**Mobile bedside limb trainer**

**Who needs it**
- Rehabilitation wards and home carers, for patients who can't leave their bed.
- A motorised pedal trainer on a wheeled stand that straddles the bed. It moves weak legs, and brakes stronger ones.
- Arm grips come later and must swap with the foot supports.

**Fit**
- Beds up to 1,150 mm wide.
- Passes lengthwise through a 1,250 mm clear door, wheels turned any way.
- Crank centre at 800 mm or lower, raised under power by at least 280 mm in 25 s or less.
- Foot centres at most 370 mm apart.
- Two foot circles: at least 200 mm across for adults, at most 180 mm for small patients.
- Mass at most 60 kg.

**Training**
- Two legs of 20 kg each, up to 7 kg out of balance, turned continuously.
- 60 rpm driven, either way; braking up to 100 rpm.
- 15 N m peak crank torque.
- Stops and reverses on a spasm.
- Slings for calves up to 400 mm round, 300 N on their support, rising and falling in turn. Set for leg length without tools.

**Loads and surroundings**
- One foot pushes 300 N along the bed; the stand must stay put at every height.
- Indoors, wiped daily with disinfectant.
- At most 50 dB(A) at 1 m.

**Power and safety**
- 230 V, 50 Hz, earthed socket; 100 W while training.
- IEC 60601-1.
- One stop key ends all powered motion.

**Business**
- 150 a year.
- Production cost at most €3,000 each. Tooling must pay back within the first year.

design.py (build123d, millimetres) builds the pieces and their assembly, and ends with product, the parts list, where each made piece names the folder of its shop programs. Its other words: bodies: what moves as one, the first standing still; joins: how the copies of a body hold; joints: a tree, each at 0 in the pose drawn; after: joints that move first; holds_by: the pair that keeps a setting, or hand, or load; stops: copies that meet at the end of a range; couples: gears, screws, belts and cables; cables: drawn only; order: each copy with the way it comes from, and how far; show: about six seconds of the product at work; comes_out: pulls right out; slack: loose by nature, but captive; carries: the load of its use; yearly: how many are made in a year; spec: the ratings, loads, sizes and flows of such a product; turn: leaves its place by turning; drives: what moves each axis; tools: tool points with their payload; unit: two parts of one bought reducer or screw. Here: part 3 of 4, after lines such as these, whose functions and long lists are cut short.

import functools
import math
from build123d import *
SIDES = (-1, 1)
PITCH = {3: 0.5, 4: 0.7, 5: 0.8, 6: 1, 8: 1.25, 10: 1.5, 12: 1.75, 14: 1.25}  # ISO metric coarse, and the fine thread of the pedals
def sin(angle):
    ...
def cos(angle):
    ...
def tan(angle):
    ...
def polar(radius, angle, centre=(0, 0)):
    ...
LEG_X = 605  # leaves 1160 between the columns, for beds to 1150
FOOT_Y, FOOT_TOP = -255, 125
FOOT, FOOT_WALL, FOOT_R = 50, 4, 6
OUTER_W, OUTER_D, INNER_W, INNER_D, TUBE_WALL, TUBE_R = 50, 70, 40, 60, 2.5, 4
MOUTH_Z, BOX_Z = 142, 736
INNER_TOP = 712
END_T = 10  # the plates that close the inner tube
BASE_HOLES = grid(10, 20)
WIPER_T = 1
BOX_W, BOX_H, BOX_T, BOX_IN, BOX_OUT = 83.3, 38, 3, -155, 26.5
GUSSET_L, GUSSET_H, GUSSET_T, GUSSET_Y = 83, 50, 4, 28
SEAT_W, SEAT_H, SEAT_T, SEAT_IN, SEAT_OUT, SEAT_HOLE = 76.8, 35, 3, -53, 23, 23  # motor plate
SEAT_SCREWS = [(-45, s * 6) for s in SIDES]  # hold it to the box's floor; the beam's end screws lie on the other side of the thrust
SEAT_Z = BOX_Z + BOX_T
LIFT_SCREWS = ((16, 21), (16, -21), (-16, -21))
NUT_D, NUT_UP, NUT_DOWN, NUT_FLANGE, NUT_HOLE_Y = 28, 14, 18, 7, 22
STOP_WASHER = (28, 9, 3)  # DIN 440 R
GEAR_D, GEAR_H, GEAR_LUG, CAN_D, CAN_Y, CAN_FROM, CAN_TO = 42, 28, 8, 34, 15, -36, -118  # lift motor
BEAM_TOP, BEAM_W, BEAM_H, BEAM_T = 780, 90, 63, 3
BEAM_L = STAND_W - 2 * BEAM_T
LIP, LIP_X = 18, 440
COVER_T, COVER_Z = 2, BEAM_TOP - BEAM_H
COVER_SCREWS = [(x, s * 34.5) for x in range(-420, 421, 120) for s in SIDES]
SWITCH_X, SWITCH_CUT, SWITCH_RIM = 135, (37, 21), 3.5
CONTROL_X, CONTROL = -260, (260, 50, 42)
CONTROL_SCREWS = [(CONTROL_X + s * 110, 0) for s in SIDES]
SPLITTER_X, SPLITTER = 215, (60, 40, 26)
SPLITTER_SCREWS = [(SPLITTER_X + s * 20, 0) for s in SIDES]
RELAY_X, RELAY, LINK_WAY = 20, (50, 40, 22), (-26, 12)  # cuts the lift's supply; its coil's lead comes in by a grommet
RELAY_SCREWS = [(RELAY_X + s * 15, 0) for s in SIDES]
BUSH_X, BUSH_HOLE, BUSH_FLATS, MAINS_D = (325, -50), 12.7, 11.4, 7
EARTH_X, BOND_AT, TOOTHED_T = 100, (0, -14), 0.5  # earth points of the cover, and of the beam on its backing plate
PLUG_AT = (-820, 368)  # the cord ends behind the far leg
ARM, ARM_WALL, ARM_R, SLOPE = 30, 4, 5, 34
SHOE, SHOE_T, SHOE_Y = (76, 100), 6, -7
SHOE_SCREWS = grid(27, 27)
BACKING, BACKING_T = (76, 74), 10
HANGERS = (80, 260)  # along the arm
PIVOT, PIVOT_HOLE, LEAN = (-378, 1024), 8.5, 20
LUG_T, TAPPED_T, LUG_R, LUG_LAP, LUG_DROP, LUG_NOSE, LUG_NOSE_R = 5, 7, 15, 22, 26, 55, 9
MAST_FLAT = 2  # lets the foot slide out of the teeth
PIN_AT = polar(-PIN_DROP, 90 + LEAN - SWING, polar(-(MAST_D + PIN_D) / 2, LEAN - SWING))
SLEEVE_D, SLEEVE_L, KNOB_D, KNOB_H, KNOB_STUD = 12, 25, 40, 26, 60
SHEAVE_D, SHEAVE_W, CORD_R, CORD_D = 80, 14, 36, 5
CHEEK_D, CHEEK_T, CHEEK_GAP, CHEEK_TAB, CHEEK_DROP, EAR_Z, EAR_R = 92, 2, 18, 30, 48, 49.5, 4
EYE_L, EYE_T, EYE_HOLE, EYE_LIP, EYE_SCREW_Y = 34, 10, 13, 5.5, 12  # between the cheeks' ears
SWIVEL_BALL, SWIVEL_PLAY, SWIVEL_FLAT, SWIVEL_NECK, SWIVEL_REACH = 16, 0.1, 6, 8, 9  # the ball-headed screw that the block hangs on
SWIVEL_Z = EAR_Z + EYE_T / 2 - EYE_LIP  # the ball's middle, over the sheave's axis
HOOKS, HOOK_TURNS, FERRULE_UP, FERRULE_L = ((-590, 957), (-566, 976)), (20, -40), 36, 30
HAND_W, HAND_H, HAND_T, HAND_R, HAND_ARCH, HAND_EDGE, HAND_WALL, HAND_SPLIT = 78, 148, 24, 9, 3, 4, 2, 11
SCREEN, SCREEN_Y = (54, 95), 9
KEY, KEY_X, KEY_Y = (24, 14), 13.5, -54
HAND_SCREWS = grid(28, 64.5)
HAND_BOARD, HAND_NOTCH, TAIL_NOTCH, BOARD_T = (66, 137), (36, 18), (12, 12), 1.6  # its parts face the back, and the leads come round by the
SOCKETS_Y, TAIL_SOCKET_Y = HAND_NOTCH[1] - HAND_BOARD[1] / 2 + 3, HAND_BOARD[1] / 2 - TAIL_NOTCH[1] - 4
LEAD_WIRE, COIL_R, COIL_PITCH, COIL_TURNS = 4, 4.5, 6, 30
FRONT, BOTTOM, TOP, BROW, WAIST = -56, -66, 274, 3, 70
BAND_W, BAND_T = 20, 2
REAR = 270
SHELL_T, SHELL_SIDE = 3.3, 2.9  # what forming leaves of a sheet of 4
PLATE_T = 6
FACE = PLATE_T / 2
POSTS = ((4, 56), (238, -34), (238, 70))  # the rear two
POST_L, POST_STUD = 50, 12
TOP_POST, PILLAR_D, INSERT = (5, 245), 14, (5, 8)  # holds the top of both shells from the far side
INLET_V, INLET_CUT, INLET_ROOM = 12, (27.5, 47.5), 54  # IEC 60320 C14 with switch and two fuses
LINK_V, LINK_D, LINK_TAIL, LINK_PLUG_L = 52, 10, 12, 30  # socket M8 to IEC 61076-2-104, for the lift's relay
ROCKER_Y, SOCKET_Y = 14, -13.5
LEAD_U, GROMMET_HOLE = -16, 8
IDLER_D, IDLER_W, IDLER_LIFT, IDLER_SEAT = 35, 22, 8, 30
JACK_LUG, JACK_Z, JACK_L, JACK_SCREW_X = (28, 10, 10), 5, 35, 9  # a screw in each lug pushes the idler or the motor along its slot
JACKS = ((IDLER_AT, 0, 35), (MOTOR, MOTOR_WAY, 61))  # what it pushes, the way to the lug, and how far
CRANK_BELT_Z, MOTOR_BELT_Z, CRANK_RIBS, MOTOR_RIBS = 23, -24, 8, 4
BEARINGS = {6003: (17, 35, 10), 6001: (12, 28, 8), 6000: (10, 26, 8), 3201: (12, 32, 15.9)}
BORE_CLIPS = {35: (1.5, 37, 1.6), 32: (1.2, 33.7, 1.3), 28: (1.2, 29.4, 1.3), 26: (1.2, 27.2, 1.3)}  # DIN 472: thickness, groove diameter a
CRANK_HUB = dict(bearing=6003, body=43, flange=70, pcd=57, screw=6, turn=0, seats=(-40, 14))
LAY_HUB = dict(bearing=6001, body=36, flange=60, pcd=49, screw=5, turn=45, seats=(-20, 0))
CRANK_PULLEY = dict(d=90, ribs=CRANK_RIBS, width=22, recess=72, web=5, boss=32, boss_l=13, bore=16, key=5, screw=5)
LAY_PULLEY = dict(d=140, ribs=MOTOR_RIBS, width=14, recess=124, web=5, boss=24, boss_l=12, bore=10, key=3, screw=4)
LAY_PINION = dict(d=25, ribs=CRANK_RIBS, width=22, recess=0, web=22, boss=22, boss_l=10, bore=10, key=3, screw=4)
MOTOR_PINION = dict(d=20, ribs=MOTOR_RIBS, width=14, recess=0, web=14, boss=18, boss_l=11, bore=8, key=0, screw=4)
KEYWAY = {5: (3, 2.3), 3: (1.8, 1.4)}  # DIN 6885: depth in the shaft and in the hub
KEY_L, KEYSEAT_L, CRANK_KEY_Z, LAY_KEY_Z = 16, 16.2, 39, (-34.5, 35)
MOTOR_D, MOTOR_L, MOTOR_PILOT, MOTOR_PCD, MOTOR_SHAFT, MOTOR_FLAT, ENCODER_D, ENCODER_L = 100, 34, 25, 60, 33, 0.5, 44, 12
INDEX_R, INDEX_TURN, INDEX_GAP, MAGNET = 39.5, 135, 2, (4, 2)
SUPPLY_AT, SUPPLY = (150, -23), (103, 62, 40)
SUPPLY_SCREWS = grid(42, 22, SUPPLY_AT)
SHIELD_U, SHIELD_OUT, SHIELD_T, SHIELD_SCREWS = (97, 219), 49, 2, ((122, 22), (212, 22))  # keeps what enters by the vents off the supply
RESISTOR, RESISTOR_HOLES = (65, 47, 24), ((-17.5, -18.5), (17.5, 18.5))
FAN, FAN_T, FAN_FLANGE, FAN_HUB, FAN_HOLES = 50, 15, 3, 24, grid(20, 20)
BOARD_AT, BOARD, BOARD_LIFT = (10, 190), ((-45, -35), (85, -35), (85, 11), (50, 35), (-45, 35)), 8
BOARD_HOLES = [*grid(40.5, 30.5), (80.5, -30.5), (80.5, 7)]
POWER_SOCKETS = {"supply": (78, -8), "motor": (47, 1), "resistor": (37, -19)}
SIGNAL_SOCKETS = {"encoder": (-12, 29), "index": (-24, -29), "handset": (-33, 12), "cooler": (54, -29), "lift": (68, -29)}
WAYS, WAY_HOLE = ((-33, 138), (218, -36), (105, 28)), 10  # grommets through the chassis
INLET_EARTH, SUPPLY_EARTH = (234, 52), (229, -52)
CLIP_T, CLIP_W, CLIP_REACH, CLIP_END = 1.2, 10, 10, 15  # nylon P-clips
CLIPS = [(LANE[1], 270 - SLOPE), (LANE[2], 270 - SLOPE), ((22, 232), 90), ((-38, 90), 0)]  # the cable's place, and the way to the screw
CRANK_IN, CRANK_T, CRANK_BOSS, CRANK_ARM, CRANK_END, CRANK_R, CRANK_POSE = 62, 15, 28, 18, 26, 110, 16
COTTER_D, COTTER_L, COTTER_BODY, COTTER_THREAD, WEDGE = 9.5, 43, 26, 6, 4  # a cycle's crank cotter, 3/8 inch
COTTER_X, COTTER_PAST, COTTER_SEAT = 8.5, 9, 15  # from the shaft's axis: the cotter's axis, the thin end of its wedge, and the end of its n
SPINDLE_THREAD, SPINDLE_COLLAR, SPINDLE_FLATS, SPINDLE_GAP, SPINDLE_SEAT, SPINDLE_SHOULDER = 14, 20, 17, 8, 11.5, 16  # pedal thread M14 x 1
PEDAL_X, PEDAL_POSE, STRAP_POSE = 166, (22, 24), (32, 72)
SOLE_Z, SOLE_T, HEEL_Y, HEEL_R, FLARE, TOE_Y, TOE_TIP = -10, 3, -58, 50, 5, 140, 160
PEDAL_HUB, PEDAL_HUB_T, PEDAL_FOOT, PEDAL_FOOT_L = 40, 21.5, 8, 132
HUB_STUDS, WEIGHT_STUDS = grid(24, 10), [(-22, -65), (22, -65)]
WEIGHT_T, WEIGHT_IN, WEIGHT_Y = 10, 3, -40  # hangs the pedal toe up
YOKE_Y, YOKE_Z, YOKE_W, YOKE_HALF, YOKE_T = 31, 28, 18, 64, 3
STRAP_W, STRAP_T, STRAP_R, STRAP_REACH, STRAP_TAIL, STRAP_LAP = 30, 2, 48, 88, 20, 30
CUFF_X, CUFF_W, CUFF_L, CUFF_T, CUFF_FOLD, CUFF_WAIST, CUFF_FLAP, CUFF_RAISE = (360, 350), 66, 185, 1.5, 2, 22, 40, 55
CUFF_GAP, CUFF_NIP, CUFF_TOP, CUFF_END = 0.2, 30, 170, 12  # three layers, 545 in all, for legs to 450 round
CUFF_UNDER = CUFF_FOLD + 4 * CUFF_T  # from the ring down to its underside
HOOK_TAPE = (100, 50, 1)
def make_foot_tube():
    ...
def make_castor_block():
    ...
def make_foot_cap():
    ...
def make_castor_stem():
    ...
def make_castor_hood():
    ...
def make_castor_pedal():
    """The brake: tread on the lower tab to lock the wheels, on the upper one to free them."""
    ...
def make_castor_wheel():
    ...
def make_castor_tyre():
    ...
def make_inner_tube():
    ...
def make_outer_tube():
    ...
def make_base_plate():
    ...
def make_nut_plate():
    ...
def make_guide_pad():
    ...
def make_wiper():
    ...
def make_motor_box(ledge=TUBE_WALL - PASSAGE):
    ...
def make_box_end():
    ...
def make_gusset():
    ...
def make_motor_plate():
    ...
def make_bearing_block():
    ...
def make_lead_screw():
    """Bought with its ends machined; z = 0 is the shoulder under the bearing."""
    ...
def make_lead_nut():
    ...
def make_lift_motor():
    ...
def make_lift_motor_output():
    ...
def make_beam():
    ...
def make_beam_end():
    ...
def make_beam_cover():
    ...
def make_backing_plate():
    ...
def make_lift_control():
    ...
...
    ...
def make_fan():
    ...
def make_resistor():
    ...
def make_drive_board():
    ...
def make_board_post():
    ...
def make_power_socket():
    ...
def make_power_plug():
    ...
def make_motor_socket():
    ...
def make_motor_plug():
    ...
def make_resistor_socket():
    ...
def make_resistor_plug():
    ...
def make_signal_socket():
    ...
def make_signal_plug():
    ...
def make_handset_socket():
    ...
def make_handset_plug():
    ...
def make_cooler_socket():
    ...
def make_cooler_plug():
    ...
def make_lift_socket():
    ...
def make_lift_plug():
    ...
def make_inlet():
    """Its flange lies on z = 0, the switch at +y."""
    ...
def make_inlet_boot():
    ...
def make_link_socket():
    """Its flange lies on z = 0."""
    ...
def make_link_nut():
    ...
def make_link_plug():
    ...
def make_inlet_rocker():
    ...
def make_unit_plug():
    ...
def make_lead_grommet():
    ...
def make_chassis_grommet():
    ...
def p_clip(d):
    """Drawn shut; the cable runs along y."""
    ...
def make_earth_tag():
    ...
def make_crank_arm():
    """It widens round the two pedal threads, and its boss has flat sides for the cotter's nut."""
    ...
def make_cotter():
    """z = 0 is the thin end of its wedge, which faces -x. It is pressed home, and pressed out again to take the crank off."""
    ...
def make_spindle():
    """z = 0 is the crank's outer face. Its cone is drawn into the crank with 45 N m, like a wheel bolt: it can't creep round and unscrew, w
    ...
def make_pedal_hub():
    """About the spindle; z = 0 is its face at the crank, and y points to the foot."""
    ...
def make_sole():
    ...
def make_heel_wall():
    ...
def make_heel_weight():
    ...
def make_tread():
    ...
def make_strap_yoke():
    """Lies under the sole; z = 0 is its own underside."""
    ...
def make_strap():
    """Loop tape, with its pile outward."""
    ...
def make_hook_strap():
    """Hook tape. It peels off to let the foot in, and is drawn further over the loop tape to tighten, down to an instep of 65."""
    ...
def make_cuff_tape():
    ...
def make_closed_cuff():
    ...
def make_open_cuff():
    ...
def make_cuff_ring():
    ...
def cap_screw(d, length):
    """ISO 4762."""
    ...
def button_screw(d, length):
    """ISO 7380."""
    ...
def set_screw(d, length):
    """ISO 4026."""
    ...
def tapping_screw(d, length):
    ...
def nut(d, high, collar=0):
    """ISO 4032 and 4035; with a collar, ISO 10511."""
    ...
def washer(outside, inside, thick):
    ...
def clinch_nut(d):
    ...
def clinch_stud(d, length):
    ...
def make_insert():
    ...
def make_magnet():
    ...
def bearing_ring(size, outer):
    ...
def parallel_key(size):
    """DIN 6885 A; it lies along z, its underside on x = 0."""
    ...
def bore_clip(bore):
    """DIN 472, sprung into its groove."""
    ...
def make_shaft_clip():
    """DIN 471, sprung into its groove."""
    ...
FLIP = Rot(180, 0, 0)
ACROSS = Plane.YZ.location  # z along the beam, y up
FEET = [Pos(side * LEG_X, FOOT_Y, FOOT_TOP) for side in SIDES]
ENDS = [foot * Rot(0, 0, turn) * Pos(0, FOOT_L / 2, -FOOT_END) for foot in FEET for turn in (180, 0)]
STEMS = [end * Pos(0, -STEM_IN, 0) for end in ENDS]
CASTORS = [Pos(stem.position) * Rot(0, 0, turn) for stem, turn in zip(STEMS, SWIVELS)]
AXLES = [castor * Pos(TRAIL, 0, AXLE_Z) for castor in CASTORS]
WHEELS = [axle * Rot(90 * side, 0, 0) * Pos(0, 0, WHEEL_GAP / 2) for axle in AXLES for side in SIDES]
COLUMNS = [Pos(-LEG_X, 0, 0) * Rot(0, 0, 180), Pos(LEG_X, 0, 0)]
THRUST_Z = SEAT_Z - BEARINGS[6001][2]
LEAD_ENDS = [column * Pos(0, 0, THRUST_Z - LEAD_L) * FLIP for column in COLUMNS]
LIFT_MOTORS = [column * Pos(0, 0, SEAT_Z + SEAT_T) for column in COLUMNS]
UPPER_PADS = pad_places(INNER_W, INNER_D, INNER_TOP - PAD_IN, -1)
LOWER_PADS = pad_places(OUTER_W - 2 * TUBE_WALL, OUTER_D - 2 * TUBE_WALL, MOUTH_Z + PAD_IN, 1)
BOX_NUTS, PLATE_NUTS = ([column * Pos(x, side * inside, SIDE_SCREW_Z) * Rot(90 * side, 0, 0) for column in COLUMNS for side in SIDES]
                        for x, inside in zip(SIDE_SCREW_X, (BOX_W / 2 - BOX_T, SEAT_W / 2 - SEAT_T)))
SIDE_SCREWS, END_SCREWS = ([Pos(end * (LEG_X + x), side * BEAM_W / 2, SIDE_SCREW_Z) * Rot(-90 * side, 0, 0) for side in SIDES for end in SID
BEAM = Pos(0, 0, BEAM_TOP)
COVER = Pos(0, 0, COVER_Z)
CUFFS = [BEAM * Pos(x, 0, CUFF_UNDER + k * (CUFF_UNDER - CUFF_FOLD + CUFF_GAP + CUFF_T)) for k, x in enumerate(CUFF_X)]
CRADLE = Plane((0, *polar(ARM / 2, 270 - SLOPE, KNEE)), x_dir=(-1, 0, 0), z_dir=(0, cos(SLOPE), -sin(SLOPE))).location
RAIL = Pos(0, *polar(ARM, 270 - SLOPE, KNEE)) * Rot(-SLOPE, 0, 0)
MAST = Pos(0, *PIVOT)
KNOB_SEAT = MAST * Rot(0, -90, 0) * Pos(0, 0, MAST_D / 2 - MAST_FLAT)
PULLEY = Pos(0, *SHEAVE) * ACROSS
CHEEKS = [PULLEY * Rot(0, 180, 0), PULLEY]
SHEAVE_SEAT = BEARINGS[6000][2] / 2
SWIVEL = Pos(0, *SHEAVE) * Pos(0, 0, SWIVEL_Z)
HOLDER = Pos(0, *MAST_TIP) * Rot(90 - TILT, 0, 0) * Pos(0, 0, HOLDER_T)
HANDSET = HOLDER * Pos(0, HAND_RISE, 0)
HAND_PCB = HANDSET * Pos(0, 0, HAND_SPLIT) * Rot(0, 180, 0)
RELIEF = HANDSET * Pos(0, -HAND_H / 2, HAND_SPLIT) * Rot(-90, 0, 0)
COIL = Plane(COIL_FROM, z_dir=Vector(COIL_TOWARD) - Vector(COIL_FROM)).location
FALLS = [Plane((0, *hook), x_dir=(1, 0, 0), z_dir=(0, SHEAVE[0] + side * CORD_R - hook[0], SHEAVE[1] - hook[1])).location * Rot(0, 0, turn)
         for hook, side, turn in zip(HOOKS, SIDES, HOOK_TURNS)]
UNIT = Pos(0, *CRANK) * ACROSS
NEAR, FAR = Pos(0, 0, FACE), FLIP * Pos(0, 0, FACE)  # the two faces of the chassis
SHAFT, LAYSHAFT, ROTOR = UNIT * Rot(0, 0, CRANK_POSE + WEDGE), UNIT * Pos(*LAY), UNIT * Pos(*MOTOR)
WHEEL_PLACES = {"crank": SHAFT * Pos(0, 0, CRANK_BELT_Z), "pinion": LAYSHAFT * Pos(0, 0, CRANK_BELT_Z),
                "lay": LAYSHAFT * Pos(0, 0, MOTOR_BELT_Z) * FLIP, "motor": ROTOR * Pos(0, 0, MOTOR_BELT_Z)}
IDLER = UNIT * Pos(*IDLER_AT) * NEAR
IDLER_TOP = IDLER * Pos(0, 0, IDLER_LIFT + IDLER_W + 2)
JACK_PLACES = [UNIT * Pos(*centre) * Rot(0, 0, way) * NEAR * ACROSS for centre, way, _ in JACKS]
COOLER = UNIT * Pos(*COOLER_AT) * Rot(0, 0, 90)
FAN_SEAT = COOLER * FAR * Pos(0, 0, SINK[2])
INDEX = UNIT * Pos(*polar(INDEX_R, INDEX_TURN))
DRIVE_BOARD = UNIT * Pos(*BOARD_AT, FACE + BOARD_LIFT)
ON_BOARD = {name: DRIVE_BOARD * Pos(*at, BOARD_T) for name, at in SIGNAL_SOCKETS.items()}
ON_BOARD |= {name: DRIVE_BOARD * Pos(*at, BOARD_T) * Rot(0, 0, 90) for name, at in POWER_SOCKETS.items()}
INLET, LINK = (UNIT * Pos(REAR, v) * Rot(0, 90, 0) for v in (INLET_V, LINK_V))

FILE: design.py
EARTHS = [COVER * Pos(EARTH_X, 0, 0), BEAM * Pos(*BOND_AT, -BEAM_T - BACKING_T) * FLIP,
          UNIT * Pos(*INLET_EARTH) * Rot(0, 0, -90) * FAR, UNIT * Pos(*SUPPLY_EARTH) * Rot(0, 0, 90) * FAR]
CLIP_PLACES = [UNIT * Pos(*place) * Rot(0, 0, turn) * face for (place, turn), face in zip(CLIPS, (NEAR, NEAR, NEAR, FAR))]

CRANKS = [SHAFT * Rot(0, 0, -WEDGE) * turn * Pos(0, 0, CRANK_IN) for turn in (Rot(0, 0, 180) * FLIP, Pos())]
COTTERS = [crank * Pos(COTTER_X, 0, CRANK_T / 2) * Rot(-90 * side, 0, 0) for crank, side in zip(CRANKS, SIDES)]
COTTER_NUTS = [cotter * FLIP * Pos(0, 0, CRANK_BOSS / 2) for cotter in COTTERS]
SPINDLES = [crank * Pos(CRANK_R, 0, CRANK_T) for crank in CRANKS]
PEDALS = [Pos(side * PEDAL_X, spindle.position.Y, spindle.position.Z) * Rot(90 - pose, 0, 0) for side, spindle, pose in zip(SIDES, SPINDLES, PEDAL_POSE)]
PEDAL_HUBS = [pedal * Plane((side * (CRANK_IN + CRANK_T + SPINDLE_GAP - PEDAL_X), 0, 0), x_dir=(0, side, 0), z_dir=(side, 0, 0)).location for pedal, side in zip(PEDALS, SIDES)]
SOLE_NUTS = [(*stud, PEDAL_FOOT) for stud in HUB_STUDS] + [(*stud, WEIGHT_T) for stud in WEIGHT_STUDS]
STRAPS = [pedal * Pos(0, YOKE_Y, YOKE_Z) * Rot(90 + pose, 0, 0) for pedal, pose in zip(PEDALS, STRAP_POSE)]
STRAP_ENDS = [strap * Rot(0, 90 * side, 0) * Pos(0, 0, YOKE_HALF + YOKE_T + STRAP_T) for strap in STRAPS for side in SIDES]


def over_key(pulley):
    """The radius of a key's back, where its set screw bears."""
    return pulley["bore"] / 2 - KEYWAY[pulley["key"]][0] + pulley["key"]


def radial(pulley, r):
    return Pos(r, 0, set_screw_z(pulley)) * Rot(0, 90, 0)


if __name__ == "__main__":
    assembly = Compound(children=[
        *[foot * make_foot_tube() for foot in FEET],  # Foot tube
        *[stem * make_castor_block() for stem in STEMS],  # Castor block
        *[end * make_foot_cap() for end in ENDS],  # Foot cap
        *[castor * make_castor_stem() for castor in CASTORS],  # Castor stem
        *[castor * make_castor_hood() for castor in CASTORS],  # Castor hood
        *[axle * make_castor_pedal() for axle in AXLES],  # Castor brake
        *[wheel * make_castor_wheel() for wheel in WHEELS],  # Castor wheel
        *[wheel * make_castor_tyre() for wheel in WHEELS],  # Castor tyre

        *[column * Pos(0, 0, FOOT_TOP + END_T) * make_inner_tube() for column in COLUMNS],  # Inner tube
        *[column * Pos(0, 0, FOOT_TOP) * make_base_plate() for column in COLUMNS],  # Base plate
        *[column * Pos(x, y, FOOT_TOP - FOOT_WALL) * FLIP * cap_screw(8, 16) for column in COLUMNS for x, y in BASE_HOLES],  # Column screw
        *[column * Pos(0, 0, INNER_TOP - END_T) * make_nut_plate() for column in COLUMNS],  # Nut plate
        *[column * Pos(0, 0, INNER_TOP) * make_lead_nut() for column in COLUMNS],  # Lead nut
        *[column * Pos(0, side * NUT_HOLE_Y, INNER_TOP + NUT_FLANGE) * cap_screw(5, 16) for column in COLUMNS for side in SIDES],  # Nut screw
        *[place * make_guide_pad() for place in UPPER_PADS + LOWER_PADS],  # Guide pad
        *[column * Pos(0, 0, MOUTH_Z) * make_outer_tube() for column in COLUMNS],  # Outer tube
        *[column * Pos(0, 0, MOUTH_Z - WIPER_T) * make_wiper() for column in COLUMNS],  # Wiper
        *[column * Pos(0, 0, BOX_Z) * make_motor_box() for column in COLUMNS],  # Motor box
        *[column * Pos(BOX_OUT - BOX_T, 0, SEAT_Z) * ACROSS * make_box_end() for column in COLUMNS],  # Box end
        *[column * Pos(-OUTER_W / 2, side * GUSSET_Y + GUSSET_T / 2, BOX_Z) * Rot(90, 0, 0) * make_gusset() for column in COLUMNS for side in SIDES],  # Gusset
        *[place * clinch_nut(6) for place in BOX_NUTS],  # Box nut
        *[column * Pos(0, 0, THRUST_Z) * make_lead_screw() for column in COLUMNS],  # Lead screw
        *[end * washer(*STOP_WASHER) for end in LEAD_ENDS],  # Stop washer
        *[end * Pos(0, 0, STOP_WASHER[2]) * cap_screw(8, 16) for end in LEAD_ENDS],  # Stop screw
        *[column * Pos(0, 0, SEAT_Z) * make_bearing_block() for column in COLUMNS],  # Bearing block
        *[column * Pos(0, 0, THRUST_Z) * bearing_ring(6001, True) for column in COLUMNS],  # Lift bearing outer
        *[column * Pos(0, 0, THRUST_Z) * bearing_ring(6001, False) for column in COLUMNS],  # Lift bearing inner

        *[column * Pos(0, 0, SEAT_Z) * make_shaft_clip() for column in COLUMNS],  # Lift circlip
        *[column * Pos(0, 0, SEAT_Z) * make_motor_plate() for column in COLUMNS],  # Motor plate
        *[place * clinch_nut(6) for place in PLATE_NUTS],  # Plate nut
        *[column * Pos(x, y, BOX_Z) * FLIP * button_screw(5, 6) for column in COLUMNS for x, y in SEAT_SCREWS],  # Floor screw
        *[motor * make_lift_motor() for motor in LIFT_MOTORS],  # Lift motor
        *[motor * make_lift_motor_output() for motor in LIFT_MOTORS],  # Lift motor output
        *[motor * Pos(x, y, GEAR_LUG) * cap_screw(5, 20) for motor in LIFT_MOTORS for x, y in LIFT_SCREWS],  # Lift motor screw

        BEAM * make_beam(),  # Beam-1
        *[BEAM * Rot(0, 0, turn) * Pos(BEAM_L / 2, 0, 0) * ACROSS * make_beam_end() for turn in (180, 0)],  # Beam end
        *[place * button_screw(6, 12) for place in SIDE_SCREWS],  # Side screw
        *[place * button_screw(6, 16) for place in END_SCREWS],  # End screw
        BEAM * Pos(SWITCH_X, 0, 0) * make_lift_switch(),  # Lift switch-1
        BEAM * Pos(SWITCH_X, 0, 0) * make_lift_rocker(),  # Lift rocker-1
        BEAM * Pos(0, 0, -BEAM_T - BACKING_T) * make_backing_plate(),  # Backing plate-1
        COVER * make_beam_cover(),  # Beam cover-1
        *[COVER * Pos(x, y, -COVER_T) * FLIP * button_screw(5, 8) for x, y in COVER_SCREWS],  # Cover screw
        COVER * Pos(CONTROL_X, 0, 0) * make_lift_control(),  # Lift control-1
        COVER * Pos(SPLITTER_X, 0, 0) * make_splitter(),  # Mains splitter-1
        COVER * Pos(RELAY_X, 0, 0) * make_lift_relay(),  # Lift relay-1
        *[COVER * Pos(x, y, -COVER_T) * FLIP * button_screw(4, 8) for x, y in CONTROL_SCREWS + SPLITTER_SCREWS + RELAY_SCREWS],  # Box screw
        COVER * Pos(EARTH_X, 0, -COVER_T) * clinch_stud(4, 10),  # Earth stud-1
        *[earth * washer(8, 4.3, TOOTHED_T) for earth in EARTHS],  # Earth washer
        *[earth * Pos(0, 0, TOOTHED_T) * make_earth_tag() for earth in EARTHS],  # Earth tag
        EARTHS[0] * Pos(0, 0, TOOTHED_T + 0.8) * nut(4, 3.2),  # Earth nut-1
        *[COVER * Pos(x, 0, 0) * make_cord_bush() for x in BUSH_X],  # Cord bush
        Pos(*PLUG_AT, 19.7) * Rot(90, 0, 0) * Rot(0, 90, 0) * Pos(0, 0, -53) * make_mains_plug(),  # Mains plug-1
        CUFFS[0] * make_closed_cuff(),  # Closed cuff-1
        CUFFS[1] * make_open_cuff(),  # Open cuff-1
        *[cuff * make_cuff_ring() for cuff in CUFFS],  # Cuff ring
        *[cuff * Pos(-CUFF_END - 5 - HOOK_TAPE[0] / 2, 0, CUFF_T - CUFF_UNDER) * make_cuff_tape() for cuff in CUFFS],  # Cuff tape

        BEAM * make_cradle_shoe(),  # Cradle shoe-1
        *[BEAM * Pos(x, y, SHOE_T) * button_screw(8, 20) for x, y in SHOE_SCREWS],  # Shoe screw
        CRADLE * make_cradle_arm(),  # Cradle arm-1
        MAST * ACROSS * Pos(0, 0, -ARM / 2) * make_cradle_head(),  # Cradle head-1
        MAST * ACROSS * Pos(0, 0, -ARM / 2 - LUG_T) * make_plain_lug(),  # Plain lug-1
        MAST * ACROSS * Pos(0, 0, ARM / 2) * make_tapped_lug(),  # Tapped lug-1
        MAST * ACROSS * Pos(*PIN_AT, -ARM / 2 - LUG_T) * make_mast_pin(),  # Mast pin-1
        MAST * Rot(LEAN, 0, 0) * make_mast_foot(),  # Mast foot-1
        MAST * make_mast(),  # Mast-1
        KNOB_SEAT * make_knob_sleeve(),  # Knob sleeve-1
        KNOB_SEAT * Pos(0, 0, SLEEVE_L) * make_knob(),  # Knob-1
        KNOB_SEAT * Pos(0, 0, SLEEVE_L) * make_knob_stud(),  # Knob stud-1

        SWIVEL * Pos(0, 0, SWIVEL_REACH) * make_swivel_boss(),  # Swivel boss-1
        SWIVEL * make_swivel_screw(),  # Swivel screw-1
        SWIVEL * Pos(0, 0, EAR_Z - SWIVEL_Z) * make_pulley_eye(),  # Pulley eye-1
        *[cheek * Pos(0, 0, CHEEK_GAP / 2) * make_cheek() for cheek in CHEEKS],  # Cheek
        *[cheek * Pos(side * EYE_SCREW_Y, EAR_Z, CHEEK_GAP / 2 + CHEEK_T) * button_screw(4, 10) for cheek in CHEEKS for side in SIDES],  # Eye screw
        *[cheek * Pos(0, 0, SHEAVE_SEAT) * FLIP * make_cheek_spacer() for cheek in CHEEKS],  # Cheek spacer
        CHEEKS[0] * Pos(0, 0, CHEEK_GAP / 2 + CHEEK_T) * button_screw(6, 30),  # Cheek screw-1
        CHEEKS[1] * Pos(0, 0, CHEEK_GAP / 2 + CHEEK_T) * nut(6, 5.2, 1.8),  # Cheek nut-1
        PULLEY * make_sheave(),  # Sheave-1
        PULLEY * Pos(0, 0, -SHEAVE_SEAT) * bearing_ring(6000, True),  # Sheave bearing outer-1
        PULLEY * Pos(0, 0, -SHEAVE_SEAT) * bearing_ring(6000, False),  # Sheave bearing inner-1
        PULLEY * Pos(0, 0, SHEAVE_SEAT) * bore_clip(26),  # Sheave circlip-1
        *[fall * Pos(0, 0, FERRULE_UP) * make_cord_sleeve() for fall in FALLS],  # Cord sleeve
        *[fall * make_snap_hook() for fall in FALLS],  # Snap hook

        HOLDER * make_holder(),  # Holder-1
        HANDSET * make_handset_back(),  # Handset back-1
        HANDSET * make_handset_front(),  # Handset front-1
        HAND_PCB * make_handset_board(),  # Handset board-1
        HAND_PCB * Pos(0, SOCKETS_Y, BOARD_T) * make_lead_socket(),  # Lead socket-1
        *[HAND_PCB * Pos(side * KEY_X, SOCKETS_Y, BOARD_T) * make_key_socket() for side in SIDES],  # Key socket
        HAND_PCB * Pos(0, TAIL_SOCKET_Y, BOARD_T) * Rot(0, 0, 180) * make_tail_socket(),  # Tail socket-1
        HANDSET * Pos(0, SCREEN_Y, HAND_T - HAND_WALL) * make_display(),  # Display-1
        *[HANDSET * Pos(side * KEY_X, KEY_Y, HAND_T - 0.6) * make_key() for side in SIDES],  # Key
        *[HANDSET * Pos(x, y, HAND_SPLIT - 4) * FLIP * tapping_screw(2.2, 9.5) for x, y in HAND_SCREWS],  # Handset screw
        RELIEF * make_bend_relief(),  # Bend relief-1

        UNIT * make_chassis(),  # Chassis-1
        UNIT * make_band(),  # Band-1
        RAIL * make_hanger_rail(),  # Hanger rail-1
        *[RAIL * Pos(0, along, ARM_WALL) * cap_screw(8, 16) for along in HANGERS],  # Hanger screw
        UNIT * make_far_shell(),  # Far shell-1
        UNIT * make_near_shell(),  # Near shell-1
        *[UNIT * Pos(*post) * NEAR * make_near_post() for post in POSTS],  # Near post
        *[UNIT * Pos(*post) * FAR * make_far_post() for post in POSTS],  # Far post
        UNIT * Pos(*TOP_POST) * NEAR * make_shell_pillar(),  # Shell pillar-1
        UNIT * Pos(*TOP_POST) * NEAR * FLIP * make_insert(),  # Pillar insert-1
        UNIT * Pos(*TOP_POST) * FAR * make_near_post(),  # Top post-1
        *[UNIT * Pos(*post) * face * Pos(0, 0, POST_L + SHELL_T) * button_screw(4, 10) for face, posts in ((NEAR, POSTS), (FAR, (*POSTS, TOP_POST))) for post in posts],  # Shell screw

        UNIT * make_crank_hub(),  # Crank hub-1
        *[UNIT * Pos(*hole) * NEAR * cap_screw(6, 16) for hole in hub_screws(CRANK_HUB)],  # Crank hub screw
        *[UNIT * Pos(0, 0, z) * bearing_ring(6003, True) for z in CRANK_HUB["seats"]],  # Crank bearing outer
        *[UNIT * Pos(0, 0, z) * bearing_ring(6003, False) for z in CRANK_HUB["seats"]],  # Crank bearing inner
        UNIT * Pos(0, 0, CRANK_HUB["seats"][0]) * FLIP * bore_clip(35),  # Crank circlip-1
        SHAFT * make_crankshaft(),  # Crankshaft-1
        SHAFT * Pos(over_key(CRANK_PULLEY) - 5, 0, CRANK_KEY_Z) * parallel_key(5),  # Crank key-1
        WHEEL_PLACES["crank"] * make_crank_pulley(),  # Crank pulley-1
        WHEEL_PLACES["crank"] * radial(CRANK_PULLEY, over_key(CRANK_PULLEY) + 6) * set_screw(5, 6),  # Crank set screw-1
        WHEEL_PLACES["crank"] * Pos(INDEX_R, 0, -CRANK_PULLEY["width"] / 2) * make_magnet(),  # Index magnet-1
        LAYSHAFT * make_lay_hub(),  # Lay hub-1
        *[LAYSHAFT * Pos(*hole) * NEAR * cap_screw(5, 12) for hole in hub_screws(LAY_HUB)],  # Lay hub screw
        *[LAYSHAFT * Pos(0, 0, z) * bearing_ring(6001, True) for z in LAY_HUB["seats"]],  # Lay bearing outer
        *[LAYSHAFT * Pos(0, 0, z) * bearing_ring(6001, False) for z in LAY_HUB["seats"]],  # Lay bearing inner
        LAYSHAFT * Pos(0, 0, LAY_HUB["seats"][0]) * FLIP * bore_clip(28),  # Lay circlip-1
        LAYSHAFT * make_layshaft(),  # Layshaft-1
        *[LAYSHAFT * Pos(over_key(LAY_PULLEY) - 3, 0, z) * parallel_key(3) for z in LAY_KEY_Z],  # Lay key
        WHEEL_PLACES["lay"] * make_lay_pulley(),  # Lay pulley-1
        WHEEL_PLACES["pinion"] * make_lay_pinion(),  # Lay pinion-1
        WHEEL_PLACES["motor"] * make_motor_pinion(),  # Motor pinion-1
        WHEEL_PLACES["lay"] * radial(LAY_PULLEY, over_key(LAY_PULLEY) + 5) * set_screw(4, 5),  # Set screw-1
        WHEEL_PLACES["pinion"] * radial(LAY_PINION, over_key(LAY_PINION) + 5) * set_screw(4, 5),  # Set screw-2
        WHEEL_PLACES["motor"] * radial(MOTOR_PINION, MOTOR_PINION["bore"] / 2 - MOTOR_FLAT + 5) * set_screw(4, 5),  # Set screw-3
        ROTOR * NEAR * make_motor(),  # Crank motor-1
        ROTOR * NEAR * make_motor_rotor(),  # Crank motor rotor-1
        ROTOR * NEAR * Pos(0, 0, MOTOR_L) * make_encoder(),  # Encoder-1
        *[ROTOR * Pos(*hole) * FAR * washer(10, 5.3, 1) for hole in motor_screws()],  # Motor washer
        *[ROTOR * Pos(*hole) * FAR * Pos(0, 0, 1) * cap_screw(5, 16) for hole in motor_screws()],  # Motor screw
        UNIT * Pos(0, 0, CRANK_BELT_Z) * make_crank_belt(),  # Crank belt-1
        UNIT * Pos(0, 0, MOTOR_BELT_Z) * make_motor_belt(),  # Motor belt-1
        IDLER * make_idler_spacer(),  # Idler spacer-1
        IDLER * Pos(0, 0, IDLER_LIFT) * make_idler_core(),  # Idler core-1
        IDLER * Pos(0, 0, IDLER_LIFT + 1) * make_idler_roller(),  # Idler roller-1
        IDLER * FLIP * Pos(0, 0, PLATE_T) * make_idler_bolt(),  # Idler screw-1
        IDLER_TOP * washer(16, 8.4, 1.6),  # Idler washer-1
        IDLER_TOP * Pos(0, 0, 1.6) * nut(8, 6.8, 2.4),  # Idler nut-1
        *[place * Pos(0, 0, far) * make_jack_lug() for place, (_, _, far) in zip(JACK_PLACES, JACKS)],  # Jack lug
        *[UNIT * Pos(*hole) * NEAR * Pos(0, 0, JACK_LUG[1]) * cap_screw(4, 16) for hole in jack_screws()],  # Lug screw
        *[place * Pos(0, JACK_Z, pushed / 2 + JACK_L) * set_screw(5, JACK_L) for place, pushed in zip(JACK_PLACES, (IDLER_SEAT, MOTOR_D))],  # Jack screw

        INDEX * Pos(0, 0, CRANK_BELT_Z - CRANK_PULLEY["width"] / 2 - INDEX_GAP) * make_index_sensor(),  # Index sensor-1
        INDEX * NEAR * Rot(0, 0, INDEX_TURN + 90) * nut(8, 4),  # Sensor nut-1
        UNIT * Pos(*SUPPLY_AT) * FAR * make_supply(),  # Power supply-1
        UNIT * Pos(*SUPPLY_AT) * FAR * make_terminal_cover(),  # Terminal cover-1
        *[UNIT * Pos(*hole) * NEAR * cap_screw(3, 10) for hole in SUPPLY_SCREWS],  # Supply screw
        UNIT * make_spill_shield(),  # Spill shield-1
        *[UNIT * Pos(*hole) * FAR * Pos(0, 0, SHIELD_T) * button_screw(3, 8) for hole in SHIELD_SCREWS],  # Shield screw
        COOLER * NEAR * make_resistor(),  # Brake resistor-1
        *[COOLER * NEAR * Pos(*hole, 3) * cap_screw(4, 16) for hole in RESISTOR_HOLES],  # Resistor screw
        COOLER * FAR * make_heat_sink(),  # Heat sink-1
        FAN_SEAT * make_fan(),  # Fan-1
        *[FAN_SEAT * Pos(*hole, FAN_FLANGE) * cap_screw(3, 8) for hole in FAN_HOLES],  # Fan screw
        *[UNIT * Pos(*hole) * NEAR * make_board_post() for hole in board_screws()],  # Board post
        DRIVE_BOARD * make_drive_board(),  # Drive board-1
        *[DRIVE_BOARD * Pos(*hole, BOARD_T) * button_screw(3, 6) for hole in BOARD_HOLES],  # Board screw
        ON_BOARD["supply"] * make_power_socket(),  # Power socket-1
        ON_BOARD["supply"] * make_power_plug(),  # Power plug-1
        ON_BOARD["motor"] * make_motor_socket(),  # Motor socket-1
        ON_BOARD["motor"] * make_motor_plug(),  # Motor plug-1
        ON_BOARD["resistor"] * make_resistor_socket(),  # Resistor socket-1
        ON_BOARD["resistor"] * make_resistor_plug(),  # Resistor plug-1
        *[ON_BOARD[name] * make_signal_socket() for name in ("encoder", "index")],  # Signal socket
        *[ON_BOARD[name] * make_signal_plug() for name in ("encoder", "index")],  # Signal plug
        ON_BOARD["handset"] * make_handset_socket(),  # Handset socket-1
        ON_BOARD["handset"] * make_handset_plug(),  # Handset plug-1
        ON_BOARD["cooler"] * make_cooler_socket(),  # Cooler socket-1
        ON_BOARD["cooler"] * make_cooler_plug(),  # Cooler plug-1
        ON_BOARD["lift"] * make_lift_socket(),  # Lift socket-1
        ON_BOARD["lift"] * make_lift_plug(),  # Lift plug-1
        INLET * make_inlet(),  # Mains inlet-1
        INLET * make_inlet_boot(),  # Inlet boot-1
        INLET * Pos(0, ROCKER_Y, 0) * make_inlet_rocker(),  # Mains rocker-1
        INLET * Pos(0, SOCKET_Y, 3) * make_unit_plug(),  # Unit plug-1
        LINK * make_link_socket(),  # Link socket-1
        LINK * FLIP * Pos(0, 0, BAND_T) * make_link_nut(),  # Link nut-1
        LINK * Pos(0, 0, 3) * make_link_plug(),  # Link plug-1
        *[earth * Pos(0, 0, TOOTHED_T + 0.8) * cap_screw(4, 6) for earth in EARTHS[1:]],  # Earth screw
        *[clip * p_clip(4) for clip in CLIP_PLACES[:3]],  # Cable clip
        CLIP_PLACES[3] * p_clip(3),  # Sensor clip-1
        *[clip * Pos(CLIP_REACH, 0, 2 * CLIP_T) * button_screw(4, 8) for clip in CLIP_PLACES],  # Clip screw
        UNIT * Pos(LEAD_U, TOP) * Rot(-90, 0, 0) * make_lead_grommet(),  # Lead grommet-1
        COVER * Pos(*LINK_WAY) * make_lead_grommet(),  # Lead grommet-2
        *[UNIT * Pos(*way) * NEAR * make_chassis_grommet() for way in WAYS],  # Chassis grommet

        *[crank * make_crank_arm() for crank in CRANKS],  # Crank arm
        *[cotter * Pos(0, 0, -COTTER_PAST) * make_cotter() for cotter in COTTERS],  # Cotter
        *[seat * washer(12, 6.4, 1.6) for seat in COTTER_NUTS],  # Cotter washer
        *[seat * Pos(0, 0, 1.6) * nut(COTTER_THREAD, 5.2) for seat in COTTER_NUTS],  # Cotter nut
        *[spindle * make_spindle() for spindle in SPINDLES],  # Spindle
        *[spindle * Pos(0, 0, SPINDLE_SEAT) * bearing_ring(3201, True) for spindle in SPINDLES],  # Pedal bearing outer
        *[spindle * Pos(0, 0, SPINDLE_SEAT) * bearing_ring(3201, False) for spindle in SPINDLES],  # Pedal bearing inner
        *[spindle * Pos(0, 0, SPINDLE_SEAT + BEARINGS[3201][2]) * make_shaft_clip() for spindle in SPINDLES],  # Spindle circlip
        *[spindle * Pos(0, 0, SPINDLE_SEAT) * FLIP * bore_clip(32) for spindle in SPINDLES],  # Pedal circlip
        *[hub * make_pedal_hub() for hub in PEDAL_HUBS],  # Pedal hub
        *[pedal * Pos(0, 0, SOLE_Z) * make_sole() for pedal in PEDALS],  # Sole
        *[pedal * Pos(0, 0, SOLE_Z - SOLE_T) * make_heel_wall() for pedal in PEDALS],  # Heel wall
        *[pedal * Pos(0, 0, SOLE_Z) * make_tread() for pedal in PEDALS],  # Tread
        *[pedal * Pos(x, y, SOLE_Z) * FLIP * clinch_stud(5, 20) for pedal in PEDALS for x, y in HUB_STUDS + WEIGHT_STUDS],  # Sole stud
        *[pedal * Pos(0, 0, SOLE_Z - SOLE_T) * make_heel_weight() for pedal in PEDALS],  # Heel weight
        *[pedal * Pos(x, y, SOLE_Z - SOLE_T - grip) * FLIP * nut(5, 4.7, 1.5) for pedal in PEDALS for x, y, grip in SOLE_NUTS],  # Sole nut
        *[pedal * Pos(0, YOKE_Y, SOLE_Z - SOLE_T - YOKE_T) * make_strap_yoke() for pedal in PEDALS],  # Strap yoke
        *[strap * make_strap() for strap in STRAPS],  # Strap
        *[strap * make_hook_strap() for strap in STRAPS],  # Hook strap
        *[end * washer(12, 4.3, 1) for end in STRAP_ENDS],  # Strap washer
        *[end * Pos(0, 0, -STRAP_T - YOKE_T) * clinch_stud(4, 12) for end in STRAP_ENDS],  # Strap stud
        *[end * Pos(0, 0, 1) * nut(4, 3.2, 1.8) for end in STRAP_ENDS],  # Strap nut
    ])


# The product's description

PX, NX, PY, NY, PZ, NZ = (1, 0, 0), (-1, 0, 0), (0, 1, 0), (0, -1, 0), (0, 0, 1), (0, 0, -1)
NAVY, WHITE, BLACK, STEEL = "#1c2333 paint", "#e6ebe4 paint", "black plastic", "zinc steel"
MILD, STRONG, SHEET, FREE_CUTTING = "mild steel S235", "structural steel S355", "steel DC01", "free-cutting steel 11SMnPb30"
ALLOY, FORMING = "aluminium 6061-T6", "aluminium 5052-H32"


def at(place, x=0, y=0, z=0):
    return [round(v, 3) for v in (place * Pos(x, y, z)).position]


def toward(place, way):
    return [round(v, 5) for v in (place * Pos(*way)).position - place.position]


def each(name, *numbers):
    return [f"{name}-{k}" for k in numbers]


def batch(name, size, k=1):
    """The k-th set of so many copies."""
    return each(name, *range((k - 1) * size + 1, k * size + 1))


def made(folder, material, finish, **more):
    return {"folder": folder, "material": material, "finish": finish, **more}


def bought(name, material, finish, grams, **more):
    return {"bought": name, "material": material, "finish": finish, "grams": grams, **more}


def circlip(bore, grams):
    thick, groove, slot = BORE_CLIPS[bore]
    return bought(f"bore circlip DIN 472 {bore} x {thick}, groove {groove} x {slot}", "spring steel", "blackened spring steel", grams, flexible=True)


def thread(male, d, start, end, pitch=None):
    return {"male": male, "d": d, "pitch": pitch or PITCH[d], "from": list(start), "to": list(end)}


def tapped(d, places, top, bottom):
    return [thread(False, d, (x, y, top), (x, y, bottom)) for x, y in places]


def put(copies, way=None, travel=100, **more):
    step = {"put": [copies] if isinstance(copies, str) else copies, **more}
    return {**step, "from": list(way), "travel": travel} if way else step


def group(name, *steps):
    return {"group": name, "steps": list(steps)}


def members(steps):
    return [copy for step in steps for copy in (members(step["steps"]) if "group" in step else step["put"]) if copy[0] != "@"]


def moves(place, *legs):
    return [toward(place, leg) for leg in legs]


def run(d, *corners, place=Pos(), body="beam"):
    """A lead on one body through its corners, each bent at a little over three diameters."""
    points = [Vector(at(place, *corner)) for corner in corners]
    ways = [(b - a).normalized() for a, b in zip(points, points[1:])]
    marks = [(points[0], ways[0])]
    for point, before, after in zip(points[1:], ways, ways[1:]):
        reach = 3.3 * d * tan(before.get_angle(after) / 2)
        marks += [(point - before * reach, before), (point + after * reach, after)]
    return [[body, at(Pos(point)), toward(Pos(), way)] for point, way in marks + [(points[-1], ways[-1])]]


def coil():
    """The coiled length of the handset's lead, by quarter turns."""
    rise = COIL_PITCH / (2 * math.pi * COIL_R)
    return [["mast", at(COIL, *polar(COIL_R, 90 * k), COIL_PITCH * k / 4), toward(COIL, (*polar(1, 90 * k + 90), rise))] for k in range(4 * COIL_TURNS + 1)]


def cord_end(fall, way):
    """The cord's loop from its sleeve through a hook's eye, and up again toward the sheave."""
    r, top = CORD_D / 2, FERRULE_UP + FERRULE_L
    loop = [(r, top, NZ), (r, FERRULE_UP, NZ), (2 * r, r, NZ), (0, -r, NY), (-2 * r, r, PZ), (-r, FERRULE_UP, PZ), (-r, top, PZ), (0, 250, PZ)]
    return [["block", at(fall, 0, y, z), [way * v for v in toward(fall, heading)]] for y, z, heading in loop[::way]]


def cable(d, finish, through):
    return {"d": d, "finish": finish, "through": through}


def lead(d, finish, *corners, **where):
    return cable(d, finish, run(d, *corners, **where))


def on_plug(name, high, shift=0):
    """The last two corners of a lead that comes down into its plug on the drive board."""
    x, y = {**POWER_SOCKETS, **SIGNAL_SOCKETS}[name]
    u, v = polar(shift, 90 if name in POWER_SOCKETS else 0, (BOARD_AT[0] + x, BOARD_AT[1] + y))
    return (u, v, high), (u, v, FACE + BOARD_LIFT + BOARD_T + (13 if name in POWER_SOCKETS else 10))


def clinch_steps(name, places, k):
    return [put(f"{name}-{n + 1}", path=[toward(places[n], (0, 0, 10)), [0, 0, 50]]) for n in (2 * k - 2, 2 * k - 1)]

def leg_steps(k):
    column, outward = COLUMNS[k - 1], (NX, PX)[k - 1]
    inward = toward(column, NX)
    return [
        group(f"foot {k}", put(f"Foot tube-{k}"), put(batch("Castor block", 2, k), NZ),
              put(f"Foot cap-{2 * k - 1}", NY, 40), put(f"Foot cap-{2 * k}", PY, 40)),
        group(f"screw {k}", put(each("Lead screw", k) + each("Lead nut", k)), put(f"Stop washer-{k}", NZ, 30), put(f"Stop screw-{k}", NZ, 40)),
        group(f"inner column {k}", put(f"Inner tube-{k}"), put(f"Base plate-{k}", NZ, 30), put(f"Nut plate-{k}", PZ, 30),
              put(f"@screw {k}", PZ, 400), put(batch("Nut screw", 2, k), PZ), put(f"Bearing block-{k}", PZ),
              put(each("Lift bearing outer", k) + each("Lift bearing inner", k), PZ), put(f"Lift circlip-{k}", PZ),
              *[put(f"Guide pad-{n + 1}", toward(UPPER_PADS[n], NZ), 30) for n in range(8 * k - 8, 8 * k)]),
        group(f"motor plate {k}", put(f"Motor plate-{k}"), *clinch_steps("Plate nut", PLATE_NUTS, k)),
        group(f"leg {k}", put(f"Outer tube-{k}"), put(f"Motor box-{k}", PZ), put(f"Box end-{k}", outward, 30), put(batch("Gusset", 2, k), inward, 250),
              *clinch_steps("Box nut", BOX_NUTS, k),
              *[put(f"Guide pad-{n + 17}", path=[toward(LOWER_PADS[n], (0, 0, -5)), [0, 0, -60]]) for n in range(8 * k - 8, 8 * k)],
              put(f"@inner column {k}", PZ, 700), put(f"Wiper-{k}", NZ, 40), put(f"@motor plate {k}", PZ), put(batch("Floor screw", 2, k), NZ, 40),
              put(each("Lift motor", k) + each("Lift motor output", k), PZ), put(batch("Lift motor screw", 3, k), PZ),
              put(f"@foot {k}", NZ), put(batch("Column screw", 4, k), NZ),
              *[put([f"Castor stem-{n}", f"Castor hood-{n}", f"Castor brake-{n}", *batch("Castor wheel", 2, n), *batch("Castor tyre", 2, n)], NZ) for n in (2 * k - 1, 2 * k)]),
    ]


def pedal_steps(k):
    pedal, inward, outward = PEDALS[k - 1], (PX, NX)[k - 1], (NX, PX)[k - 1]
    up, down = toward(pedal, PZ), toward(pedal, NZ)
    ends = [(f"Strap washer-{n}", f"Strap nut-{n}", way) for n, way in ((2 * k - 1, NX), (2 * k, PX))]
    return [
        group(f"spindle {k}", put(f"Spindle-{k}"), put(each("Pedal bearing outer", k) + each("Pedal bearing inner", k), outward, 50), put(f"Spindle circlip-{k}", outward, 30)),
        group(f"pedal hub {k}", put(f"Pedal hub-{k}"), put(f"@spindle {k}", inward, 50), put(f"Pedal circlip-{k}", inward, 50)),
        group(f"yoke {k}", put(f"Strap yoke-{k}"), put(f"Strap stud-{2 * k - 1}", PX, 30), put(f"Strap stud-{2 * k}", NX, 30)),
        group(f"pedal {k}", put(f"Sole-{k}"), put(batch("Sole stud", 6, k), up), put(f"Heel wall-{k}", up), put(f"@yoke {k}", down), put(f"Tread-{k}", up),
              put([f"@pedal hub {k}", f"Heel weight-{k}"], down), put(batch("Sole nut", 6, k), down, 50),
              put(f"Strap-{k}", NX, 40), put(f"Hook strap-{k}", in_place="threaded"),  # it is hung on its stud and laid over the other
              *[put(copy, way, 40) for *copies, way in ends for copy in copies]),
    ]


def cartridge_steps(name, shaft):
    """A shaft with its bearings, in its hub."""
    rings = [each(f"{name} bearing outer", n) + each(f"{name} bearing inner", n) for n in (1, 2)]
    return [group(f"{name} shaft", put(shaft), put(rings[0], NX), put(rings[1], PX)),
            group(f"{name} cartridge", put(f"{name} hub-1"), put(f"@{name} shaft", NX, 150), put(f"{name} circlip-1", NX))]


def crank_steps(k):
    cotter = COTTERS[k - 1]
    return [put(f"Crank arm-{k}", (NX, PX)[k - 1], 60), put(f"Cotter-{k}", toward(cotter, PZ), 60),
            *[put(f"Cotter {name}-{k}", toward(cotter, NZ), 30) for name in ("washer", "nut")]]


def sideways(copy, place, along):
    """A key or set screw that comes in along the shaft, and then down on to it."""
    return put(copy, path=[toward(place, (12, 0, 0)), [along, 0, 0]])


SOCKETS, PLUGS = ([*batch(f"Signal {kind}", 2), *[f"{name} {kind}-1" for name in ("Power", "Motor", "Resistor", "Handset", "Cooler", "Lift")]] for kind in ("socket", "plug"))
HAND_SOCKETS = ["Lead socket-1", *batch("Key socket", 2), "Tail socket-1"]
FACING, BEHIND = toward(HANDSET, PZ), toward(HANDSET, NZ)
ORDER = [
    *leg_steps(1), *leg_steps(2),
    group("beam", put("Beam-1"), put("Beam end-1", NX, 30), put("Beam end-2", PX, 30),
          put("Backing plate-1", path=[[0, 0, -10], [-LIP_X - 50, 0, 0], [0, 0, -80]]), put(["Lift switch-1", "Lift rocker-1"], PZ, 50),
          *[put(copy, NZ) for copy in ("Earth washer-2", "Earth tag-2", "Earth screw-1")]),
    group("cradle", put("Cradle arm-1"), put("Cradle shoe-1", NZ, 40), put("Cradle head-1", toward(CRADLE, NZ), 60),
          put("Plain lug-1", NX, 40), put("Tapped lug-1", PX, 40), put("Mast pin-1", PX, 60)),
    group("cover", put("Beam cover-1"), put("Earth stud-1", NZ, 30), put(["Lift control-1", "Mains splitter-1", "Lift relay-1"], PZ), put(batch("Box screw", 6), NZ, 30),
          *[put(copy, PZ, 50) for copy in ("Earth washer-1", "Earth tag-1", "Earth nut-1")], put(batch("Cord bush", 2), NZ, 30), put("Lead grommet-2", PZ, 50)),
    group("sheave", put("Sheave-1"), put(["Sheave bearing outer-1", "Sheave bearing inner-1"], PX, 30), put("Sheave circlip-1", PX, 30),
          put("Cheek spacer-1", NX, 30), put("Cheek spacer-2", PX, 30)),
    group("mast", put("Mast-1"), put("Mast foot-1", (0, sin(LEAN), -cos(LEAN)), 40), put("Swivel boss-1", NZ, 400), put("Holder-1", FACING, 60),
          put("Pulley eye-1", NZ, 400), put("Swivel screw-1", NZ, 400), put("Cheek-1", NX, 60), put([*batch("Eye screw", 2, 1), "Cheek screw-1"], NX),
          put("@sheave", PX), put("Cheek-2", PX, 60), put([*batch("Eye screw", 2, 2), "Cheek nut-1"], PX, 60)),
    group("handset board", put("Handset board-1"), put(HAND_SOCKETS, BEHIND, 20)),
    group("handset", put("Handset front-1"), put(batch("Key", 2), FACING, 20), put("Display-1", BEHIND, 30), put("Bend relief-1", BEHIND, 30),
          put("@handset board", BEHIND, 30), put("Handset back-1", BEHIND, 40), put(batch("Handset screw", 4), BEHIND, 40)),
    *cartridge_steps("Crank", "Crankshaft-1"), *cartridge_steps("Lay", "Layshaft-1"),
    group("crank pulley", put("Crank pulley-1"), put("Index magnet-1", NX, 20)),
    group("drive board", put("Drive board-1"), put(SOCKETS, PX, 30)),
    group("cooler", put("Heat sink-1"), put("Fan-1", NX, 40), put(batch("Fan screw", 4), NX, 40)),
    *[group(f"jack {k}", put(f"Jack lug-{k}"), put(f"Jack screw-{k}", toward(place, PZ), JACK_L + 5)) for k, place in enumerate(JACK_PLACES, 1)],
    group("pillar", put("Shell pillar-1"), put("Pillar insert-1", NX, 20)), group("near shell", put("Near shell-1"), put("@pillar", NX)),
    *pedal_steps(1), *pedal_steps(2),
    group("drive unit", put("Chassis-1"), put("Band-1", PX, 40), put("Hanger rail-1", toward(RAIL, PZ), 40), put(["@jack 1", "@jack 2"], PX, 40), put(batch("Lug screw", 4), PX, 40),
          put(["@Crank cartridge", "@Lay cartridge"], NX, 150), put(batch("Crank hub screw", 4) + batch("Lay hub screw", 4), PX),
          put("Index sensor-1", NX), put("Sensor nut-1", PX), put(batch("Chassis grommet", len(WAYS)), PX), put("Lead grommet-1", PZ, 40),
          put("Idler spacer-1", PX), put(["Idler core-1", "Idler roller-1"], PX), put("Idler screw-1", NX, 120), put("Idler washer-1", PX), put("Idler nut-1", PX),
          sideways("Crank key-1", SHAFT, 60), sideways("Lay key-1", LAYSHAFT, -60), sideways("Lay key-2", LAYSHAFT, 60),
          put(["@crank pulley", "Lay pinion-1"], PX), put("Lay pulley-1", NX), sideways("Crank set screw-1", SHAFT, 60),
          sideways("Set screw-1", LAYSHAFT, -60), sideways("Set screw-2", LAYSHAFT, 60),
          put(["Crank motor-1", "Crank motor rotor-1", "Encoder-1"], PX, 120), put(batch("Motor washer", 4), NX), put(batch("Motor screw", 4), NX),
          put("Motor pinion-1", NX), sideways("Set screw-3", ROTOR, -80),
          put(["Crank belt-1", "Motor belt-1"], in_place="wound"),  # endless: laid on slack, then tightened by the jack screws
          put(["Power supply-1", "Terminal cover-1"], NX), put(batch("Supply screw", 4), PX),
          put("Spill shield-1", NX), put(batch("Shield screw", 2), NX),
          put(each("Earth washer", 3, 4), NX), put(each("Earth tag", 3, 4), NX), put(each("Earth screw", 2, 3), NX),
          put(batch("Cable clip", 3), PX), put(batch("Clip screw", 3), PX), put("Sensor clip-1", NX), put("Clip screw-4", NX),
          put("@cooler", NX), put("Brake resistor-1", PX), put(batch("Resistor screw", 2), PX),
          put(batch("Board post", len(BOARD_HOLES)), PX), put("@drive board", PX), put(batch("Board screw", len(BOARD_HOLES)), PX), put(PLUGS, PX),
          put("Link socket-1", PY, 40), put("Link nut-1", path=[[0, 1 - LINK_TAIL, 0], [100, 0, 0]]), put(["Mains inlet-1", "Mains rocker-1", "Inlet boot-1"], PY, 60),
          put(batch("Near post", 3), PX), put(batch("Far post", 3), NX), put("@near shell", PX), put(batch("Shell screw", 3), PX, 40),
          put("Top post-1", NX), put("Far shell-1", NX), put(each("Shell screw", 4, 5, 6, 7), NX, 40), *crank_steps(1), *crank_steps(2)),
    put(["@leg 1", "@leg 2"]), put("@beam", PZ), *[put(batch("Side screw", 2, k) + batch("End screw", 2, k), way, 40) for k, way in ((1, NY), (2, PY))],
    put("@cradle", PZ), put(batch("Shoe screw", 4), PZ, 300), put("@cover", NZ), put(batch("Cover screw", len(COVER_SCREWS)), NZ, 40),
    put("@drive unit", toward(RAIL, NZ), 150), put(batch("Hanger screw", 2), toward(RAIL, PZ), 150),
    put("Link plug-1", path=[[0, 15, 0], [0, 0, -150]]), put("Unit plug-1", path=[[0, 20, 0], [0, 0, -100]]), put("@pedal 1", NX), put("@pedal 2", PX),
    put("@mast", path=[[0.5 - MAST_FLAT, 0, 0], [0, *polar(100, 90 + LEAN)]]), put("Knob sleeve-1", NX, 40), put(["Knob-1", "Knob stud-1"], NX),
    put("@handset", toward(HANDSET, PY), 150), put(batch("Cord sleeve", 2) + batch("Snap hook", 2), PX), put("Mains plug-1", PZ),
    *[group(f"cuff {k}", put(f"Cuff ring-{k}"), put(cuff, in_place="threaded"), put(f"Cuff tape-{k}", PY)) for k, cuff in ((1, "Closed cuff-1"), (2, "Open cuff-1"))],
    put("@cuff 1", PZ), put("@cuff 2", PZ),
]

STANDING = [*batch("Foot tube", 2), *batch("Castor block", 4), *batch("Foot cap", 4), *batch("Castor stem", 4), *batch("Inner tube", 2), *batch("Base plate", 2),
            *batch("Column screw", 8), *batch("Nut plate", 2), *batch("Lead nut", 2), *batch("Nut screw", 4), *batch("Guide pad", len(UPPER_PADS)), "Mains plug-1"]
TURNING = {
    **{f"castor {k}": [f"Castor hood-{k}", f"Castor brake-{k}"] for k in range(1, 5)},
    **{f"wheel {k}": [f"Castor wheel-{k}", f"Castor tyre-{k}"] for k in range(1, 9)},
    **{f"lift screw {k}": [f"{name}-{k}" for name in ("Lead screw", "Stop washer", "Stop screw", "Lift bearing inner", "Lift circlip", "Lift motor output")] for k in (1, 2)},
    "crank": ["Crankshaft-1", "Crank key-1", "Crank pulley-1", "Crank set screw-1", "Index magnet-1", *batch("Pedal bearing inner", 2),
              *[f"{name}-{k}" for name in ("Crank bearing inner", "Crank arm", "Cotter", "Cotter washer", "Cotter nut", "Spindle", "Spindle circlip") for k in (1, 2)]],
    "layshaft": ["Layshaft-1", "Lay pulley-1", "Lay pinion-1", *batch("Lay key", 2), *batch("Set screw", 2), *batch("Lay bearing inner", 2)],
    "rotor": ["Crank motor rotor-1", "Motor pinion-1", "Set screw-3"],
    "idler": ["Idler roller-1"],
    **{f"pedal {k}": [*[f"{name}-{k}" for name in ("Pedal hub", "Pedal circlip", "Sole", "Heel wall", "Heel weight", "Tread", "Strap yoke", "Strap", "Hook strap")],
                      f"Pedal bearing outer-{k}", *batch("Sole stud", 6, k), *batch("Sole nut", 6, k),
                      *batch("Strap stud", 2, k), *batch("Strap washer", 2, k), *batch("Strap nut", 2, k)] for k in (1, 2)},
    "knob": ["Knob-1", "Knob stud-1"],
    "mast": ["Mast-1", "Mast foot-1", "Knob sleeve-1", "Swivel boss-1", "Swivel screw-1", "Holder-1", "Handset front-1", "Handset back-1", "Handset board-1", *HAND_SOCKETS,
             "Display-1", *batch("Key", 2), *batch("Handset screw", 4), "Bend relief-1"],
    "block": ["Pulley eye-1", "Cheek screw-1", "Cheek nut-1", "Sheave bearing inner-1", *batch("Eye screw", 4),
              *[f"{name}-{k}" for name in ("Cheek", "Cheek spacer", "Cord sleeve", "Snap hook") for k in (1, 2)]],
    "sheave": ["Sheave-1", "Sheave bearing outer-1", "Sheave circlip-1"],
}
LIFTED = [copy for copy in members(ORDER) if copy not in STANDING + sum(TURNING.values(), [])]


def hinge(name, on, place, **more):
    return {"name": name, "type": "hinge", "on": on, "moves": name, "at": at(place), "axis": toward(place, PZ), **more}


def pairs(how, first, second):
    """Joins each of the first copies to its share of the second."""
    return [[copy, second[k * len(second) // len(first)], how] for k, copy in enumerate(first)]


def both(name):
    return batch(name, 2)


CASTOR = "twin-wheel castor 100, M12 x 13 stem, brake, 80 kg"
LEAD_SET = "lead screw Tr20x4 with machined ends and acetal flange nut"
LIFT_GEAR = "worm gear motor 24 V 4 A, 1.5 N m at 240 rpm, 2 N m peak, hollow hexagon output, two Hall sensors"
DISC_MOTOR = "permanent-magnet DC disc motor 24 V 80 W, 0.45 N m, 0.8 N m peak, with encoder of 500 lines"
BACK_IDLER = "belt idler 35 x 22 with two sealed ball bearings, bore 8"
UP_DOWN = "rocker switch (on)-off-(on) 24 V 1 A with guard rim, snap-in 37 x 21"
MAINS_IN = "IEC appliance inlet with two-pole switch, two fuses T2A and insulating boot, C14, 250 V 10 A, snap-in, 2 mm"
MEDICAL_SUPPLY = "enclosed medical power supply 230 V to 24 V 100 W, class I with earth terminal, 2 x MOPP, with terminal cover"
STAR_KNOB = "star knob 40, M8x60 stud, DIN 6336"
DOUBLE_ROW = "double-row angular contact ball bearing 3201-2RS, 12 x 32 x 15.9, static rating 5.6 kN"
OUTER_CLIP = "shaft circlip DIN 471 12 x 1, groove 11.5 x 1.1", "spring steel", "blackened spring steel", 0.5
STANDARD = {
    "Column screw": "ISO4762 M8x16", "Nut screw": "ISO4762 M5x16", "Stop screw": "ISO4762 M8x16", "Lift motor screw": "ISO4762 M5x20",
    "Box nut": "CLINCH M6", "Plate nut": "CLINCH M6", "Floor screw": "ISO7380 M5x6", "End screw": "ISO7380 M6x16", "Clip screw": "ISO7380 M4x8",
    "Side screw": "ISO7380 M6x12", "Cover screw": "ISO7380 M5x8", "Box screw": "ISO7380 M4x8", "Earth stud": "STUD M4x10", "Earth nut": "ISO4032 M4",
    "Shoe screw": "ISO7380 M8x20", "Cheek screw": "ISO7380 M6x30", "Cheek nut": "ISO7040 M6", "Handset screw": "TAPPING 2.2x9.5", "Hanger screw": "ISO4762 M8x16",
    "Shell screw": "ISO7380 M4x10", "Crank hub screw": "ISO4762 M6x16", "Lay hub screw": "ISO4762 M5x12", "Crank set screw": "ISO4026 M5x6", "Set screw": "ISO4026 M4x5",
    "Index magnet": "MAGNET 4x2", "Motor screw": "ISO4762 M5x16", "Motor washer": "ISO7089 M5",
    "Idler washer": "ISO7089 M8", "Idler nut": "ISO7040 M8", "Jack screw": f"ISO4026 M5x{JACK_L}",
    "Lug screw": "ISO4762 M4x16", "Eye screw": "ISO7380 M4x10", "Fan screw": "ISO4762 M3x8", "Pillar insert": f"INSERT M4x{INSERT[1]}",
    "Cotter washer": "ISO7089 M6", "Cotter nut": "ISO4032 M6",
    "Sensor nut": "ISO4035 M8x1", "Supply screw": "ISO4762 M3x10", "Shield screw": "ISO7380 M3x8", "Resistor screw": "ISO4762 M4x16", "Board screw": "ISO7380 M3x6", "Earth screw": "ISO4762 M4x6",
    "Sole stud": "STUD M5x20", "Sole nut": "ISO7040 M5", "Strap stud": "STUD M4x12", "Strap nut": "ISO10511 M4",
    **{f"{name} bearing {part}": f"BEARING {size}" for name, size in (("Lift", 6001), ("Sheave", 6000), ("Crank", 6003), ("Lay", 6001)) for part in ("outer", "inner")},
}
TABS = REAR - 32, INLET_V + SOCKET_Y  # of the inlet
TAG_Z, CLIPPED = TOOTHED_T + 2.2, FACE + CLIP_T + 2  # the height of a wire in its tag, and of a lead in its clip
TERMINALS = SUPPLY_AT[0] + SUPPLY[0] / 2
CAN_END, CAN_Z = LEG_X + CAN_TO, SEAT_Z + SEAT_T + CAN_D / 2
CONTROL_ENDS, SOCKET_Z = [CONTROL_X + side * (CONTROL[0] / 2 - 4) for side in SIDES], COVER_Z + 26
SPLITTER_ENDS = [SPLITTER_X + side * SPLITTER[0] / 2 for side in SIDES]
